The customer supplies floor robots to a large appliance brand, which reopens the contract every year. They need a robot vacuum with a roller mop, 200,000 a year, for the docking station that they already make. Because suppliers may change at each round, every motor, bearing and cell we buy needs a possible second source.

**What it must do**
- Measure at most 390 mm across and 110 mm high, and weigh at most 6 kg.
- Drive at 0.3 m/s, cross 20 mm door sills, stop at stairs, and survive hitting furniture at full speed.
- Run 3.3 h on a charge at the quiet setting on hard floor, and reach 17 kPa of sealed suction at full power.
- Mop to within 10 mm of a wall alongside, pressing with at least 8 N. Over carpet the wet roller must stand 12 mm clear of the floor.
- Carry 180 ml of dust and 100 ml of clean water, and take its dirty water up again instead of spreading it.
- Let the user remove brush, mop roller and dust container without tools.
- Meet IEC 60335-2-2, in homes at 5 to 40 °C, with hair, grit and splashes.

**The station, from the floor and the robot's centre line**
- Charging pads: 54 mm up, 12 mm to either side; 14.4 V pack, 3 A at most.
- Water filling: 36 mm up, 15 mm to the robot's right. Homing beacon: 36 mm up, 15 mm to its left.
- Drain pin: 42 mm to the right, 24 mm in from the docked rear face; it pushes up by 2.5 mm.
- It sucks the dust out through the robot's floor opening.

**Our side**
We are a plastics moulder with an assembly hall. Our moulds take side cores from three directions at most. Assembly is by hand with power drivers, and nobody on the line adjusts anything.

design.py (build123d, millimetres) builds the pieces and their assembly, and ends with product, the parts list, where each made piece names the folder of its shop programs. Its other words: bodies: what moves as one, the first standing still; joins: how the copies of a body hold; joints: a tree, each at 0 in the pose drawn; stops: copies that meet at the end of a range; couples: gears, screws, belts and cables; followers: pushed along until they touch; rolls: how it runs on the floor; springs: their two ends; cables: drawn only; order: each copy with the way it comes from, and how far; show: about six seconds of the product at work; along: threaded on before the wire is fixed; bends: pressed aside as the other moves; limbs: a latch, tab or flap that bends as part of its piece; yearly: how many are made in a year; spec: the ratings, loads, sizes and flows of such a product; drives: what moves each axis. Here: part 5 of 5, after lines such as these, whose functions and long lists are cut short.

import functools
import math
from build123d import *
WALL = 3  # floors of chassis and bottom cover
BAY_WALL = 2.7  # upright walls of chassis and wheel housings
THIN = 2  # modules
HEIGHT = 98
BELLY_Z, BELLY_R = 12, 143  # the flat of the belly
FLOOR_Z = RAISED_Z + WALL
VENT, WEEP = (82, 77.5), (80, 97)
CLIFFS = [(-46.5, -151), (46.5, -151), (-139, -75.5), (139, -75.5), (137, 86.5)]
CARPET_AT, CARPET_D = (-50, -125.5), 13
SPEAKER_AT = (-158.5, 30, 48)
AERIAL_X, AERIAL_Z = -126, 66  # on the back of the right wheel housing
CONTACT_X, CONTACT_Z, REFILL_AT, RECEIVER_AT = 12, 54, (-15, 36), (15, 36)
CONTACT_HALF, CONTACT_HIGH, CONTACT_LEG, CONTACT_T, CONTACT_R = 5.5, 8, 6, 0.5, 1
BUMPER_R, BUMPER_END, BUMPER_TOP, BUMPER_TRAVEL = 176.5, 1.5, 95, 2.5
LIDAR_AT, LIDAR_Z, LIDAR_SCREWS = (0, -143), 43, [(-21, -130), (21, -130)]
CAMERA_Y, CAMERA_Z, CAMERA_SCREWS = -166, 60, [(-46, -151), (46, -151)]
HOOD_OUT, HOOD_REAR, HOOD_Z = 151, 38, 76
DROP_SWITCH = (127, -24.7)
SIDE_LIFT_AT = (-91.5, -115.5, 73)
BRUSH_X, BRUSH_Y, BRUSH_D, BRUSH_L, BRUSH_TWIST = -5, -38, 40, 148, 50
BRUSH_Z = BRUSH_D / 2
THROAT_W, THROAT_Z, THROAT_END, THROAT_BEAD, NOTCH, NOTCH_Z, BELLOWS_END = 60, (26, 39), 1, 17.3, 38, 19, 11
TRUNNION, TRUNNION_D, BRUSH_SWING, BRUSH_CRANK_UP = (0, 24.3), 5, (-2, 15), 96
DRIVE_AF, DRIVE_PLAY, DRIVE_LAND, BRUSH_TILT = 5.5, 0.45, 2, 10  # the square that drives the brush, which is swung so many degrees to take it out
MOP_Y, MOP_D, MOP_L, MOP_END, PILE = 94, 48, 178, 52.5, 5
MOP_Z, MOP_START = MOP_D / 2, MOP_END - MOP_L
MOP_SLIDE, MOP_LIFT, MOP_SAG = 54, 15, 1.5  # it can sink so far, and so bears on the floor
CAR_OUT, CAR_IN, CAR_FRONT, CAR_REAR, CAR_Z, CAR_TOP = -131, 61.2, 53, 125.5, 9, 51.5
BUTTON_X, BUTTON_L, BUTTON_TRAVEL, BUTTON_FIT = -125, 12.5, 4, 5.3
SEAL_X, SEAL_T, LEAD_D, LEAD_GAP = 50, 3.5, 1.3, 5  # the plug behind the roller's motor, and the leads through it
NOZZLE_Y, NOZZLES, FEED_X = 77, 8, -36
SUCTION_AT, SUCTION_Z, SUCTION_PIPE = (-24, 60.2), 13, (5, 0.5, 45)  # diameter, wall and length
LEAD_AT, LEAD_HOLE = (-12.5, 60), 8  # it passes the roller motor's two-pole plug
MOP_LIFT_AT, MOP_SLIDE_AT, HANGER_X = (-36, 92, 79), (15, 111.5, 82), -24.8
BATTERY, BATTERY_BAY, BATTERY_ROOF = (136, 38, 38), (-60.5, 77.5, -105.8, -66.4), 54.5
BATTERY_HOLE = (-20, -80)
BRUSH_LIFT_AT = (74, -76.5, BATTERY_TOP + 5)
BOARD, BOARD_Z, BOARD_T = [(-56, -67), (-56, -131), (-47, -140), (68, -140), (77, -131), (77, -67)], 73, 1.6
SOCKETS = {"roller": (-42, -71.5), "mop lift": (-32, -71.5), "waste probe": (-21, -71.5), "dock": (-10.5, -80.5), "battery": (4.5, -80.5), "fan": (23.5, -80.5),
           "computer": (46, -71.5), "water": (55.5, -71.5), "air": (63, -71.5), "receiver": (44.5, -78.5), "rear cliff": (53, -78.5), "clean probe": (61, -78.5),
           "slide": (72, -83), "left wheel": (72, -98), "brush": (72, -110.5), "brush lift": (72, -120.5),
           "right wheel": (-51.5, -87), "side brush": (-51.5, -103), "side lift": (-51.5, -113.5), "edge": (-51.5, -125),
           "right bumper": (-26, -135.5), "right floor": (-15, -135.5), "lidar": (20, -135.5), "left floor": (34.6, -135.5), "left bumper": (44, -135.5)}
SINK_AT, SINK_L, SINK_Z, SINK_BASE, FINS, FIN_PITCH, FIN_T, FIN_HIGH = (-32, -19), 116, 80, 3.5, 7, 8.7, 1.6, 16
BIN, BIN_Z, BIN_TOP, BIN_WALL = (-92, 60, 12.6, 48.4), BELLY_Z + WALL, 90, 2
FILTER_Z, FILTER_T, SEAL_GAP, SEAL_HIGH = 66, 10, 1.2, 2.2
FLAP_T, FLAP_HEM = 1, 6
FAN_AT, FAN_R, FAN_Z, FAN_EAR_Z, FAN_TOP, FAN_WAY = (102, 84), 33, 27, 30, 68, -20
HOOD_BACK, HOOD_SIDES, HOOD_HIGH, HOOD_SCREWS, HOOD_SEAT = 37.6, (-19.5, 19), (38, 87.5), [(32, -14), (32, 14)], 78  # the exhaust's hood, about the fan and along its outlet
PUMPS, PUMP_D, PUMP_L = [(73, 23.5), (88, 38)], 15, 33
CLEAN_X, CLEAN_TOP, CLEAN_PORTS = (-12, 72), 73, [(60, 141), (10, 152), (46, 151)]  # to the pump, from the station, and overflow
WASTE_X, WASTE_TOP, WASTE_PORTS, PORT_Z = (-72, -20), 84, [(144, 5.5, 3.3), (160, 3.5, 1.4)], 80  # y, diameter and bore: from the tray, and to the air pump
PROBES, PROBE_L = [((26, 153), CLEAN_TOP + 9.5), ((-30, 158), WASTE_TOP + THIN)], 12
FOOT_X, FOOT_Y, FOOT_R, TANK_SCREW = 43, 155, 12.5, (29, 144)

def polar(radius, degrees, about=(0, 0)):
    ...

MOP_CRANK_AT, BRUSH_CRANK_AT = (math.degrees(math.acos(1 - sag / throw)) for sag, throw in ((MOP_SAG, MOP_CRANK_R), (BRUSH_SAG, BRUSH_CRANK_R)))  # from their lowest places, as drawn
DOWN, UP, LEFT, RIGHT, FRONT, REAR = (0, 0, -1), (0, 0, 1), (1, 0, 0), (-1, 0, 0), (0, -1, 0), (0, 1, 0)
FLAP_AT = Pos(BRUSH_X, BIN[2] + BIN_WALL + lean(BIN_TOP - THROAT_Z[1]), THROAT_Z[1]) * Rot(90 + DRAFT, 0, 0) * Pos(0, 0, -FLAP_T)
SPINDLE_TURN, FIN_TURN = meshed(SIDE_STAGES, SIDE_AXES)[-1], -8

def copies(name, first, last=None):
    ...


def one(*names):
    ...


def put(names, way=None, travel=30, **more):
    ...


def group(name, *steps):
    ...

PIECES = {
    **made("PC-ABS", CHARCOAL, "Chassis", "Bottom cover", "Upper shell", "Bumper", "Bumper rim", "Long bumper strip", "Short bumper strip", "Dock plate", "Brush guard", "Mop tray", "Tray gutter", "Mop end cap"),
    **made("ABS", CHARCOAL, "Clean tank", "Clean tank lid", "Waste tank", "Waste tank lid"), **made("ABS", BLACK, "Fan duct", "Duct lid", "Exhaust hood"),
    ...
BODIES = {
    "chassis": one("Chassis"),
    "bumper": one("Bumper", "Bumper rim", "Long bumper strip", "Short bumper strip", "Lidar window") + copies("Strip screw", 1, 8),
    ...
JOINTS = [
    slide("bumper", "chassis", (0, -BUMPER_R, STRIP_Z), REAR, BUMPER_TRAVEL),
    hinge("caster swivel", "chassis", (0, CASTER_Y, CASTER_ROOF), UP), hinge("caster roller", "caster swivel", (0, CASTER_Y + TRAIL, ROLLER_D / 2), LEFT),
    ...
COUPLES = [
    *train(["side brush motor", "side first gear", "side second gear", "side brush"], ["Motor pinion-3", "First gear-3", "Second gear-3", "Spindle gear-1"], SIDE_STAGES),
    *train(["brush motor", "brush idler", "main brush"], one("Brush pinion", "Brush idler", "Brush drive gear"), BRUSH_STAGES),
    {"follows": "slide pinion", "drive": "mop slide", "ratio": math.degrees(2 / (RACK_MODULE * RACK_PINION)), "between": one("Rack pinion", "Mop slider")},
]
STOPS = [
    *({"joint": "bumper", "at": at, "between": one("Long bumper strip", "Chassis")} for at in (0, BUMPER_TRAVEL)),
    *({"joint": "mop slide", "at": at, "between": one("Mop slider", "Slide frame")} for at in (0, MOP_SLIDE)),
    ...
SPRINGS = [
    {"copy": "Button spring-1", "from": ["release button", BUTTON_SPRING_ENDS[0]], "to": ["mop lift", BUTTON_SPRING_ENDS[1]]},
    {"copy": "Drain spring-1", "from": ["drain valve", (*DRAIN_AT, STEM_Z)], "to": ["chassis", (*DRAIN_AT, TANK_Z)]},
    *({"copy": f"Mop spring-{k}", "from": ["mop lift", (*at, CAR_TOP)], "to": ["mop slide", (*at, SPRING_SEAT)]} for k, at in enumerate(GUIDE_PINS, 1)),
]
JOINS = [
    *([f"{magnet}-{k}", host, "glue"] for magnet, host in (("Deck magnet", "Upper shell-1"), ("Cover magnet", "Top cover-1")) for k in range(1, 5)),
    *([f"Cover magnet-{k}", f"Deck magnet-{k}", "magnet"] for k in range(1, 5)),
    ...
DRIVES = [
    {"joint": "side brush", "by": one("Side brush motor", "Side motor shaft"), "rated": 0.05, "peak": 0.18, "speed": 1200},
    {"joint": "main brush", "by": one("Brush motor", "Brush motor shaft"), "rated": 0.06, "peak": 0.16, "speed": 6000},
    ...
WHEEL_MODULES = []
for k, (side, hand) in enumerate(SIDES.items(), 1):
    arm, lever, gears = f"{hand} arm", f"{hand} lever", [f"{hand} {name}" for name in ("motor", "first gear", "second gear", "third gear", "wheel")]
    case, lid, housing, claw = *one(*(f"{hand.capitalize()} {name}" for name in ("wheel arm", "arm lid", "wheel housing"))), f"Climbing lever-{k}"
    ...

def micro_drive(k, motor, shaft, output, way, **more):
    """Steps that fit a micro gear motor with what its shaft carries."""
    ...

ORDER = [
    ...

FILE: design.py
    group("brush module", put("Brush housing-1"), put("@brush gear case", LEFT, 60), put(copies("Gear case screw", 1, 2), LEFT), put("Brush drive gear-1", LEFT), put("Brush idler-1", LEFT),
          put("Brush gear lid-1", LEFT), put(copies("Gear lid screw", 1, 3), LEFT), put("Bellows-1", REAR), put("Inlet gasket-1", REAR)),
    put("@brush module", UP, 90),
    *WHEEL_MODULES,
    # side brush
    put("Side gear case-1", UP), put(copies("Gear pin", 5, 6), UP), put("Spindle gear-1", UP), put("Second gear-3", UP), put("First gear-3", UP),
    group("side gear lid", put("Side gear lid-1"), put(one("Side brush motor", "Side motor shaft"), UP), put(copies("Side motor screw", 1, 2), DOWN), put("Motor pinion-3", DOWN)),
    put("@side gear lid", UP), put(copies("Side gearbox screw", 1, 3), UP, 40), *micro_drive(1, "Lift motor-1", "Lift motor shaft-1", "Side lift crank", RIGHT),
    group("spindle", put("Spindle-1"), put("Spindle collar-1", UP), put("Collar screw-1", UP)), put("@spindle", UP, 70), put("Side brush sleeve-1", DOWN),
    # mop
    group("mop slide", put("Slide frame-1"), put("Mop slider-1", UP), put(copies("Guide rod", 1, 2), RIGHT, 150), put(copies("Guide pin", 1, 2), UP, 65),
          *micro_drive(4, "Slide motor-1", "Slide motor shaft-1", "Rack pinion", REAR)),
    group("waste tank", put("Waste tank-1"), put("Drain spring-1", DOWN), put("Drain stem-1", DOWN), put("Drain valve-1", UP, 70), put("Waste tank lid-1", UP), put("Level probe-2", UP)),
    group("clean tank", put("Clean tank-1"), put("Clean tank lid-1", UP), put("Level probe-1", UP)),
    put("@clean tank", UP, 70), put("@waste tank", UP, 80), put(copies("Tank screw", 1, 2), DOWN), put("@mop slide", UP, 60), put(copies("Frame screw", 1, 4), UP), put(copies("Mop spring", 1, 2), DOWN, 75),
    group("mop motor", put("Mop motor holder-1"), put(one("Mop motor", "Mop motor shaft"), LEFT, 90), put(copies("Mop motor screw", 1, 2), RIGHT), put("Motor seal-1", LEFT), put("Mop driver-1", RIGHT), put("Driver screw-1", DOWN)),
    group("mop roller", put("Mop tube-1"), put("Mop drive hub-1", LEFT, 100), put("Mop idle hub-1", RIGHT), put("Mop pile-1", in_place="wound")),
    group("mop end cap", put("Mop end cap-1"), put("Idle bush-1", LEFT), put("Cap disc-1", RIGHT)),
    group("mop hood", put("Mop carriage-1"), put("Nozzle bar-1", DOWN, 50), put("Suction pipe-1", DOWN, 55), put("Strainer-1", DOWN), put("Scraper-1", DOWN), put(copies("Scraper screw", 1, 4), DOWN),
          put("Wall wheel-1", DOWN, 45), put("Wall wheel-2", DOWN, 45), put("Wall wheel pin-1", DOWN, 45), put("@mop motor", DOWN, 45), put(copies("Holder screw", 1, 2), LEFT)),
    group("mop carriage", put("Mop tray-1"), put("Release button-1", path=[[BUTTON_FIT, 0, 0], [0, 0, 30]]), put("Button spring-1", UP), put("Tray gutter-1", UP),
          put("@mop hood", UP, aside={"Release button-1": [BUTTON_TRAVEL - 0.2, 0, 0]}), put("@mop roller", RIGHT, 190), put("@mop end cap", RIGHT)),
    put("@mop carriage", DOWN, 80), *micro_drive(3, "Lift motor-3", "Lift motor shaft-3", "Mop lift crank", LEFT, path=[[-5.4, 0, 0], [0, 0, 30]]),
    # air, water and electrics
    put(copies("Pump cradle", 1, 2), UP, 70), put(one("Water pump", "Air pump"), UP, 70),
    group("fan", put(one("Fan", "Fan impeller")), put("Fan gasket-1", UP), put("Exhaust gasket-1", (*polar(1, FAN_WAY), 0)), put(copies("Fan grommet", 1, 3), UP)), put("@fan", UP, 70), put(copies("Fan screw", 1, 3), UP, 60),
    group("fan duct", put("Fan duct-1"), put("Duct lid-1", UP), put("Duct gasket-1", RIGHT)), put("@fan duct", UP), put(copies("Duct screw", 1, 2), UP),
    put("Aerial-1", UP), put("Speaker-1", RIGHT), put("Edge sensor-1", UP, 60), put("Edge sensor screw-1", UP, 50), put("Lidar-1", UP), put(copies("Lidar screw", 1, 2), UP),
    group("main board", put("Main board-1"), put(one("Main switch", "Touch spring"), UP)), put("@main board", UP), put(copies("Board screw", 1, 4), UP),
    group("dock plate", put("Dock plate-1"), put(copies("Charging contact", 1, 2) + ["Dock receiver-1"], REAR)), put("@dock plate", REAR),
    # covers; every lead is plugged before them, but for the three that reach the vision computer through its hatch
    group("exhaust hood", put("Exhaust hood-1"), put("Silencer-1", (*polar(1, FAN_WAY), 0), 50)),
    group("computer", put("Heat sink-1"), put("Vision computer-1", UP), put(copies("Computer screw", 1, 4), UP)),
    group("upper shell", put("Upper shell-1"), put(copies("Deck magnet", 1, 4), UP), put("Touch key-1", UP), put("Camera-1", DOWN), put(copies("Camera screw", 1, 2), DOWN),
          put("@computer", DOWN), put(copies("Heat sink screw", 1, 4), DOWN), put("@exhaust hood", DOWN, 80), put(copies("Hood screw", 1, 2), DOWN)),
    put("@upper shell", UP, 90), put(copies("Shell screw", 1, 2), DOWN, 80), put(copies("Deck screw", 1, 6), UP), put(one("Hatch cap", "Tank cap"), UP),
    group("bumper", put("Bumper-1"), put("Lidar window-1", REAR), put("Bumper rim-1", UP)), put("@bumper", FRONT, 190), put(one("Long bumper strip", "Short bumper strip"), DOWN), put(copies("Strip screw", 1, 8), DOWN),
    put("Battery-1", DOWN, 50), group("bottom cover", put("Bottom cover-1"), put("Battery pad-1", UP)), put("@bottom cover", DOWN), put(copies("Cover screw", 1, 8), DOWN),
    # what the user takes out
    group("brush", put("Brush tube-1"), put("Brush core-1", LEFT, 160), *(put(f"{name}-{k + 1}", (0, *polar(1, FIN_TURN + turn + 120 * k))) for name, turn in (("Brush fin", -10), ("Bristle row", 62 + BRUSH_TWIST / 2)) for k in range(3)),
          put("Brush drive cap-1", LEFT), put("Brush idle cap-1", RIGHT), put(one("Idle bearing", "Idle bearing inner ring"), RIGHT)),
    put("@brush", turn={"at": [BRUSH_X + BRUSH_L / 2 - 1, BRUSH_Y, BRUSH_Z - 4], "axis": list(FRONT), "angle": BRUSH_TILT}, path=[[*(round(v, 2) for v in (polar(-7, BRUSH_TILT)[0], 0, polar(-7, BRUSH_TILT)[1]))], [0, 0, -50]]),
    group("brush guard", put("Brush guard-1"), put(copies("Guard felt", 1, 2) + copies("Guard pad", 1, 3) + ["Guard lip-1"], DOWN)), put("@brush guard", DOWN),
    group("side brush", put("Side brush-1"), put(one("Long tuft", "Short tuft"), RIGHT)), put("@side brush", DOWN), put("Side brush screw-1", DOWN),
    group("bin lid", put("Bin lid-1"), put("Lid seal-1", DOWN)), group("dust bin", put("Dust bin-1"), put("Bin flap-1", UP, 70), put("Bin bail-1", in_place="opened"), put("Filter-1", UP), put("@bin lid", UP)),
    put("@dust bin", UP, 90),
    group("top cover", put("Top cover-1"), put(copies("Cover magnet", 1, 4), DOWN)), put("@top cover", UP),
]

# Rails. The battery gives 14.4 V over two contacts a pole and a 15 A fuse: 11.6 A with every motor at its rated load (13.5 A at 12 V), of which the fan, with its own driver and a 10 A fuse, takes 7.
# All motors stalled at once take 19 A, which the controller ends within 0.5 s. The main switch under the top cover works two MOSFETs that cut every load; the dock, which holds the charger, feeds 3 A through a diode ahead of them.
# On the main board a step-down converter makes 5 V, 2 A (vision computer with camera and speaker, lidar, edge sensor), and a regulator 3.3 V, 0.5 A (controller, gyroscope, touch sensor, encoders, floor sensors, probes, receiver).
# Each brushed motor has a bridge that limits its current: wheels 1.9 A and the four micro gear motors 0.4 A (DRV8871; their encoders tell of a jam, and the lift cranks are homed on their stops);
# main brush and roller 1.8 A and side brush 0.85 A (DRV8870; their shunts tell of a jam). Each pump has a MOSFET and a diode, behind one 0.75 A resettable fuse; a full tank's probe stops its pump or the station's filling.
# Encoders, cliff, carpet, bumper and drop switches go to the controller's inputs; on the touch key or a dropped wheel it shuts all bridges off. It ramps the wheels at 0.5 m/s2. Sensor leads are flat, and d is their thickness.
HOSE, POWER, SIGNAL, RIBBON, WIRE = "white silicone", "#b3261e rubber", "black rubber", "#d9a441 plastic", 0.8
PUMP_TOP = BIN_Z + THIN + PUMP_L + 1
IN_X, IN_Y, IN_Z, PINS_X, PINS_Y, POWER_PINS = (5, 0, 0), (0, 5, 0), (0, 0, 5), (2, 0, 0), (0, 2, 0), (4, 0, 0)


def socket(name, along=0):
    """Where a lead enters its plug on the main board."""
    x, y = SOCKETS[name]
    if name in ("dock", "battery", "fan"):
        return x + along, BOARD[0][1] - 5, BOARD_Z + 6.5, FRONT
    return (x, y + along, BOARD_Z + 7, DOWN) if x < -50 or x > 70 else (x + along, y, BOARD_Z + 7, DOWN)


def cable(d, finish, *way):
    """way: points, some with a direction, on the chassis or on the body that is named before them."""
    body, points, through = "chassis", [], []
    for item in way:
        if isinstance(item, str):
            body = item
        else:
            points.append((body, Vector(item[:3]), item[3:]))
    for k, (body, at, heading) in enumerate(points):
        heading = Vector(*heading) if heading else (at - points[k - 1][1]).normalized() + (points[k + 1][1] - at).normalized()
        through.append([body, list(at), [round(v, 3) for v in heading.normalized()]])
    return {"d": d, "finish": finish, "through": through}


def pair(d, terminals, pins, *way):
    """A red and a black wire, side by side. At the ends they part: terminals and pins are the steps from the black one to the red one."""
    through = cable(2 * d, SIGNAL, *way)["through"]
    headings = [Vector(heading) for _, _, heading in through]
    steps = [(Vector(terminals) - Vector(terminals).project_to_line(headings[0])).normalized() * d]
    for before, heading in zip(headings, headings[1:]):
        bend = before.cross(heading)
        steps.append(steps[-1].rotate(Axis((0, 0, 0), bend), before.get_angle(heading)) if bend.length > 0.01 else steps[-1])
    steps[0], steps[-1] = Vector(terminals), Vector(pins) * math.copysign(1, steps[-1].dot(Vector(pins)))
    return [{"d": d, "finish": finish, "through": [[body, list(Vector(at) + step * half), heading] for (body, at, heading), step in zip(through, steps)]} for finish, half in ((POWER, 0.5), (SIGNAL, -0.5))]


CABLES = [
    cable(6, HOSE, "mop lift", (*SUCTION_AT, SUCTION_Z + SUCTION_PIPE[2] - 5, UP), "mop slide", (*SUCTION_AT, 69, UP), (-44, 61, 88.6, RIGHT), "chassis", (-114, 88, 88.6, REAR),  # suction hose
          (-91, 114, 88.5, LEFT), (-17, 109, 88, LEFT), (-4, 114, 87), (2, 127, 84), (-3, 139, 81), (WASTE_X[1] + 4, WASTE_PORTS[0][0], PORT_Z, RIGHT)),
    cable(3.5, HOSE, "mop lift", (FEED_X, NOZZLE_Y, CAR_TOP + 3, UP), "mop slide", (FEED_X, NOZZLE_Y, 72, UP), (-54, 77, 89, RIGHT), "chassis", (-104, 78, 84, (-1, -0.6, 0)),  # feed hose
          (-110, 61, 84), (-96, 51, 84, LEFT), (-9, 52, 87), (41, 56, 78), (66, 47, 74), (PUMPS[0][0] - 3.5, PUMPS[0][1], PUMP_TOP, DOWN)),
    cable(3.5, HOSE, (REFILL_AT[0], 167, REFILL_AT[1], FRONT), (-17, 148, 56, UP), (-18, 150, 75, UP), (-11, 148, 88), (3, 149, 88), (*CLEAN_PORTS[1], CLEAN_TOP + 3, DOWN)),  # refill hose
    cable(3.5, HOSE, (*CLEAN_PORTS[0], CLEAN_TOP - 2, DOWN), (FOOT_X, FOOT_Y - 3, 21, DOWN)),  # dip tube
    cable(3.5, HOSE, (*CLEAN_PORTS[0], CLEAN_TOP + 3, UP), (62, 132, 89), (68, 99, 80), (74, 70, 73), (75, 40, 70), (PUMPS[0][0] + 3.5, PUMPS[0][1], PUMP_TOP, DOWN)),  # clean water hose
    cable(3.5, HOSE, (*CLEAN_PORTS[2], CLEAN_TOP + 3, UP), (54, 146, 89), (80, 131, 79), (80, 114, 48), (80, 101, 32), (*WEEP, BELLY_Z + WALL + 3, DOWN)),  # overflow
    cable(3.5, HOSE, (WASTE_X[1] + 1.5, WASTE_PORTS[1][0], PORT_Z, LEFT), (7, 163, 82), (24, 137, 78), (37, 109, 83), (52, 78, 88), (73, 57, 70), (89, 41, 61),  # air hose
          (PUMPS[1][0] + 3.5, PUMPS[1][1], PUMP_TOP, DOWN)),

    cable(3.5, HOSE, (PUMPS[1][0] - 3.5, PUMPS[1][1], PUMP_TOP, UP), (80, 38, 71), (68, 30, 71), (65, 27, 55), (71, 44, 42), (78, 66, 35), (*VENT, BELLY_Z + WALL + 3, DOWN)),  # air outlet
    *pair(2.2, IN_X, (-12, 0, 0), (*BATTERY_HOLE, BATTERY_ROOF - 0.2, UP), (-15, -82, 64), (0, -85, 64), (13, -79, 60),  # battery; the loop lets the pack be lowered and unplugged
          (16, -63, 61), (9, -58, 73), socket("battery")),
    *pair(2.2, IN_X, POWER_PINS, (FAN_AT[0], FAN_AT[1] - 19, 36, FRONT), (89, 50, 40), (80, 44, 49), (80, 22, 64), (72, 4, 71), (47, -16, 82), (25, -44, 83), socket("fan", -4)),  # fan
    cable(1.6, POWER, (CONTACT_X - CONTACT_HALF, 170.4, CONTACT_Z + 4, (-1, 0, 0.5)), (-13, 169, 62), (-16, 166, 71), (-8, 163, 84), (36, 134, 85), (76, 103, 75),  # left charging contact
          (82, 59, 72), (91, 12, 73), (50, -30, 88), (3, -56, 85), socket("dock", 2)),
    cable(1.6, SIGNAL, (-CONTACT_X - CONTACT_HALF, 169.5, CONTACT_Z, FRONT), (-19, 161, 61), (-13, 163, 84), (33, 134, 84), (73, 101, 74), (80, 58, 69), (94, 13, 74),  # right charging contact
          (45, -26, 88), (-1, -46, 87), socket("dock", -2)),
    *pair(LEAD_D, (0, LEAD_GAP, 0), PINS_X, "mop lift", (SEAL_X, MOP_Y, MOP_Z, LEFT), (56.4, MOP_Y, 31, UP), (56.4, MOP_Y, 40, UP), (57, 84, 48, FRONT), (53, 68, 45),  # roller motor
          (38, 60, 44, RIGHT), (-3, 60, 42, RIGHT), (*LEAD_AT, CAR_TOP, UP), "mop slide", (*LEAD_AT, 76, UP), (-18, 65, 87), (-33, 70, 89), (-52, 70, 82), (-66, 89, 88), "chassis",
          (-94, 48, 90, FRONT), (-95, 0, 84), (-88, -44, 85), (-53, -65, 89), socket("roller")),
    *pair(WIRE, IN_Y, PINS_X, "mop slide", (MOP_LIFT_AT[0] - 26.5, MOP_LIFT_AT[1], MOP_LIFT_AT[2] + 5, UP), (-69, 91, 90, RIGHT), "chassis", (-98, 49, 91, FRONT),  # mop lift motor
          (-97, 0, 87), (-88, -43, 88), (-45, -60, 90), socket("mop lift")),
    *pair(WIRE, IN_Z, PINS_Y, (MOP_SLIDE_AT[0] + 6, MOP_SLIDE_AT[1] - 26.5, MOP_SLIDE_AT[2], LEFT), (44, 66, 77), (64, 42, 71), (80, 11, 71), (74, -21, 83), (72, -65, 90),  # slide motor
          socket("slide")),
    *pair(LEAD_D, IN_X, PINS_X, (PUMPS[0][0], PUMPS[0][1] - 5, 49.4, UP), (72, 9, 71), (56, -24, 84), (56, -60, 89), socket("water")),  # water pump
    *pair(LEAD_D, IN_X, PINS_X, (PUMPS[1][0], PUMPS[1][1] - 5, 49.4, UP), (79, 7, 71), (69, -23, 83), (64, -63, 89), socket("air")),  # air pump
    *pair(WIRE, IN_X, PINS_X, (*PROBES[0][0], PROBES[0][1] + 1.5, UP), (30, 143, 90), (45, 100, 83), (51, 85, 78), (73, 38, 73), (80, 11, 75), (68, -24, 88), (61, -71, 87),  # clean water probe
          socket("clean probe")),
    *pair(WIRE, IN_Y, PINS_X, (PROBES[1][0][0] + 5, PROBES[1][0][1], PROBES[1][1] + 1, LEFT), (0, 154, 88), (24, 132, 88), (37, 100, 86), (43, 66, 79), (64, 46, 73),  # waste water probe
          (63, 10, 75), (29, -26, 84), (-8, -59, 90), socket("waste probe")),
    cable(1.6, SIGNAL, (RECEIVER_AT[0] - 2, 170.4, RECEIVER_AT[1] + 2, (-1, 0, 0.5)), (-11, 169, 49), (-17, 161, 61), (-10, 151, 79), (32, 130, 81), (74, 102, 78),  # docking receiver
          (84, 63, 72), (88, 17, 68), (59, -29, 84), (45, -75, 86), socket("receiver")),
    cable(1.6, SIGNAL, (*CLIFFS[4], FLOOR_Z + 2.4, UP), (128, 70, 41), (109, 52, 42), (89, 31, 63), (83, 6, 79), (54, -36, 89), (53, -71, 88), socket("rear cliff")),  # rear cliff sensor
    *pair(LEAD_D, (0, 3.2, 3.8), PINS_Y, "left arm", (147, -56.4, 67.1, (0, -0.25, 1)), "chassis", (130, -62, 86, RIGHT), (100, -75, 88), (76, -91, 88),  # left wheel motor
          socket("left wheel", 5)),
    *pair(LEAD_D, (0, 3.2, 3.8), PINS_Y, "right arm", (-147, -56.4, 67.1, (0, -0.25, 1)), "chassis", (-129, -64, 84, LEFT), (-112, -67, 86), (-95, -72, 88), (-59, -80, 88),  # right wheel motor
          socket("right wheel", 5)),
    *pair(WIRE, IN_X, PINS_Y, (DROP_SWITCH[0] - 2.5, DROP_SWITCH[1] + 5, 79, REAR), (120, -14, 87), (126, -61, 80), (101, -80, 86), (82, -96, 90), socket("left wheel", -5)),  # left drop switch
    *pair(WIRE, IN_X, PINS_Y, (2.5 - DROP_SWITCH[0], DROP_SWITCH[1] + 5, 79, REAR), (-119, -16, 87), (-124, -63, 82), (-101, -75, 85), (-63, -88, 89),  # right drop switch
          socket("right wheel", -5)),
    *pair(LEAD_D, IN_Z, PINS_Y, "brush lift", (36.7, BRUSH_Y - 9, 59.6, (-1, -0.5, 0.5)), "chassis", (32, -61, 75, (0.3, -0.5, 1)), (48, -85, 89), (70, -108, 86),  # brush motor
          socket("brush")),
    *pair(WIRE, IN_Z, PINS_Y, (47.5, BRUSH_LIFT_AT[1] - 6, BRUSH_LIFT_AT[2], FRONT), (59, -96, 63), (76, -100, 69), (80, -106, 83), (75, -117, 87), socket("brush lift")),  # brush lift motor
    *pair(LEAD_D, IN_Y, PINS_Y, (-79.1, -94.7, 86.5, LEFT), (-55, -102, 87), socket("side brush")),  # side brush motor
    *pair(WIRE, IN_Y, PINS_Y, (-65, SIDE_LIFT_AT[1], SIDE_LIFT_AT[2] + 5, UP), (-57, -114, 87), socket("side lift")),  # side lift motor
    *pair(LEAD_D, IN_X, PINS_X, (SINK_AT[0] - 10, SINK_AT[1] - 26, SINK_Z + 5, FRONT), (-24, -60, 83), (26, -66, 89), socket("computer", -2)),  # vision computer
    cable(1.1, SIGNAL, (AERIAL_X, HOOD_REAR + BAY_WALL + 0.6, AERIAL_Z + 4, UP), (-113, 40, 84), (-102, 27, 83), (-89, -22, 86),  # aerial
          (SINK_AT[0] - 27.5, SINK_AT[1] - 15, SINK_Z + 4.3, LEFT)),
    cable(0.6, RIBBON, (SINK_AT[0] + 13, -148, CAMERA_Z + 18, REAR), (-19, -110, 84), (-20, -70, 85), (SINK_AT[0] + 13, SINK_AT[1] - 26, SINK_Z + 4.2, REAR)),  # camera
    *pair(WIRE, IN_Y, PINS_X, (SPEAKER_AT[0], SPEAKER_AT[1] - 3, SPEAKER_AT[2] + 8, (1, 0, 2)), (-151, 41, 80), (-119, 45, 81), (-102, 22, 83), (-93, -41, 82), (-65, -56, 84),  # speaker
          (SINK_AT[0] - 24, SINK_AT[1] - 26, SINK_Z + 5, REAR)),
    cable(1.6, SIGNAL, (16, LIDAR_AT[1] + 8, LIDAR_Z + 5, UP), (18, -136, 55), (33, -146, 83), (25, -140, 90), socket("lidar")),  # lidar
    cable(1.6, SIGNAL, (-158.7, -28, 62, UP), (-151, -47, 79), (-117, -86, 83), (-91, -103, 86), (-56, -122, 88), socket("edge")),  # edge sensor
    cable(1.6, SIGNAL, (*CLIFFS[2], FLOOR_Z + 1, UP), (-122, -83, 43), (-86, -105, 45), (-61, -124, 57), (-50, -139, 72), (-35, -141, 86), (-17, -137, 88),  # right cliff sensor
          socket("right floor", 2.5)),
    cable(1.6, SIGNAL, (*CLIFFS[0], FLOOR_Z + 1, UP), (-46, -147, 38), (-46, -139, 53), (-42, -141, 72), (-25, -141, 89), socket("right floor")),  # front right cliff sensor
    cable(1.6, SIGNAL, (*CARPET_AT, FLOOR_Z + 1, UP), (-44, -137, 55), (-40, -145, 73), (-27, -145, 89), socket("right floor", -2.5)),  # carpet sensor
    *pair(WIRE, (4.5, -2.3, 0), PINS_X, (-69.2, -139.7, FLOOR_Z + 2.9, (0.5, 0.9, 0.5)), (-65, -130, 41), (-47, -135, 59), (-35, -146, 78), (-28, -140, 86),  # right bumper switch
          socket("right bumper")),
    cable(1.6, SIGNAL, (*CLIFFS[1], FLOOR_Z + 1, UP), (41, -147, 43), (24, -133, 50), (12, -142, 73), (23, -142, 89), socket("left floor", -1)),  # front left cliff sensor
    cable(1.6, SIGNAL, (*CLIFFS[3], FLOOR_Z + 1, UP), (122, -82, 67), (101, -100, 74), (75, -134, 68), (64, -142, 73), (42, -141, 89), socket("left floor", 1)),  # left cliff sensor
    *pair(WIRE, (3.9, 3.2, 0), PINS_X, (100.4, -119.2, FLOOR_Z + 2.9, (-0.6, 0.8, 0.5)), (87, -111, 49), (72, -126, 62), (55, -149, 80), (46, -140, 87),  # left bumper switch
          socket("left bumper")),
]

product = {
    "name": "Robot vacuum with roller mop", "yearly": 200000,
    "pieces": PIECES, "bodies": BODIES, "joins": JOINS, "joints": JOINTS, "stops": STOPS, "couples": COUPLES, "springs": SPRINGS, "drives": DRIVES, "cables": CABLES, "order": ORDER,
    "followers": [{"joint": "side brush lift", "between": one("Spindle collar", "Side lift crank"), "toward": 1}, {"joint": "brush lift", "between": one("Brush gear lid", "Brush lift crank"), "toward": -1},
                  {"joint": "mop lift", "between": one("Mop carriage", "Mop lift crank"), "toward": -1}],
    "bends": [one("Bumper spring", "Bumper"), *([f"Switch lever-{k}", pressed] for k, pressed in enumerate(one("Bumper", "Bumper", "Left wheel arm", "Right wheel arm"), 1))],
    "rolls": {"along": list(FRONT), "wheels": [["left wheel", "Tyre-1"], ["right wheel", "Tyre-2"], ["caster roller", "Caster roller-1"]]},
    "limbs": [{"name": "bin flap", "of": "Bin flap-1", "box": [[-THROAT_W / 2, THROAT_Z[0] - THROAT_Z[1], -1], [THROAT_W / 2, -1, FLAP_T + 1]], "at": list((FLAP_AT * Pos(0, -1, FLAP_T / 2)).position), "axis": list(LEFT), "range": [0, 70]}],
    "show": [{"move": {"side lift crank": 180}, "seconds": 1.5},
             {"move": {"roll": 200, "side brush": 720, "main brush": 1440, "mop roller": -540, "fan": 1440}, "seconds": 1.4, "steady": True},
             {"move": {"roll": 350, "side brush": 1440, "main brush": 2880, "mop roller": -1080, "fan": 2880, "mop slide": MOP_SLIDE}, "seconds": 1.6, "steady": True},
             {"move": {"mop slide": 0, "bumper": BUMPER_TRAVEL}, "seconds": 1.5},
             {"move": {"roll": 300, "bumper": 0, "side lift crank": 0, "brush lift crank": BRUSH_CRANK_UP, "mop lift crank": 180 - round(MOP_CRANK_AT)}, "seconds": 1.5}],
    "spec": {"size": [None, None, HEIGHT], "grams": 5300, "volts": 14.4, "run_hours": 3.3,
             # the air's way up to the filter, and from it to the exhaust; the water runs in the hoses
             "flows": [{"of": "air", "bar": 0.2, "in": [BRUSH_X, BRUSH_Y + 10, 6], "out": [BRUSH_X, BIN[2] + 18, FILTER_Z - 10], "open": {"bin flap": 70}, "bore": 4},
                       {"of": "air", "bar": 0.2, "in": [BRUSH_X, BIN[2] + 18, FILTER_Z + FILTER_T + 6], "out": [*polar(HOOD_BACK + 4, FAN_WAY, FAN_AT), 56], "bore": 6}]},
}
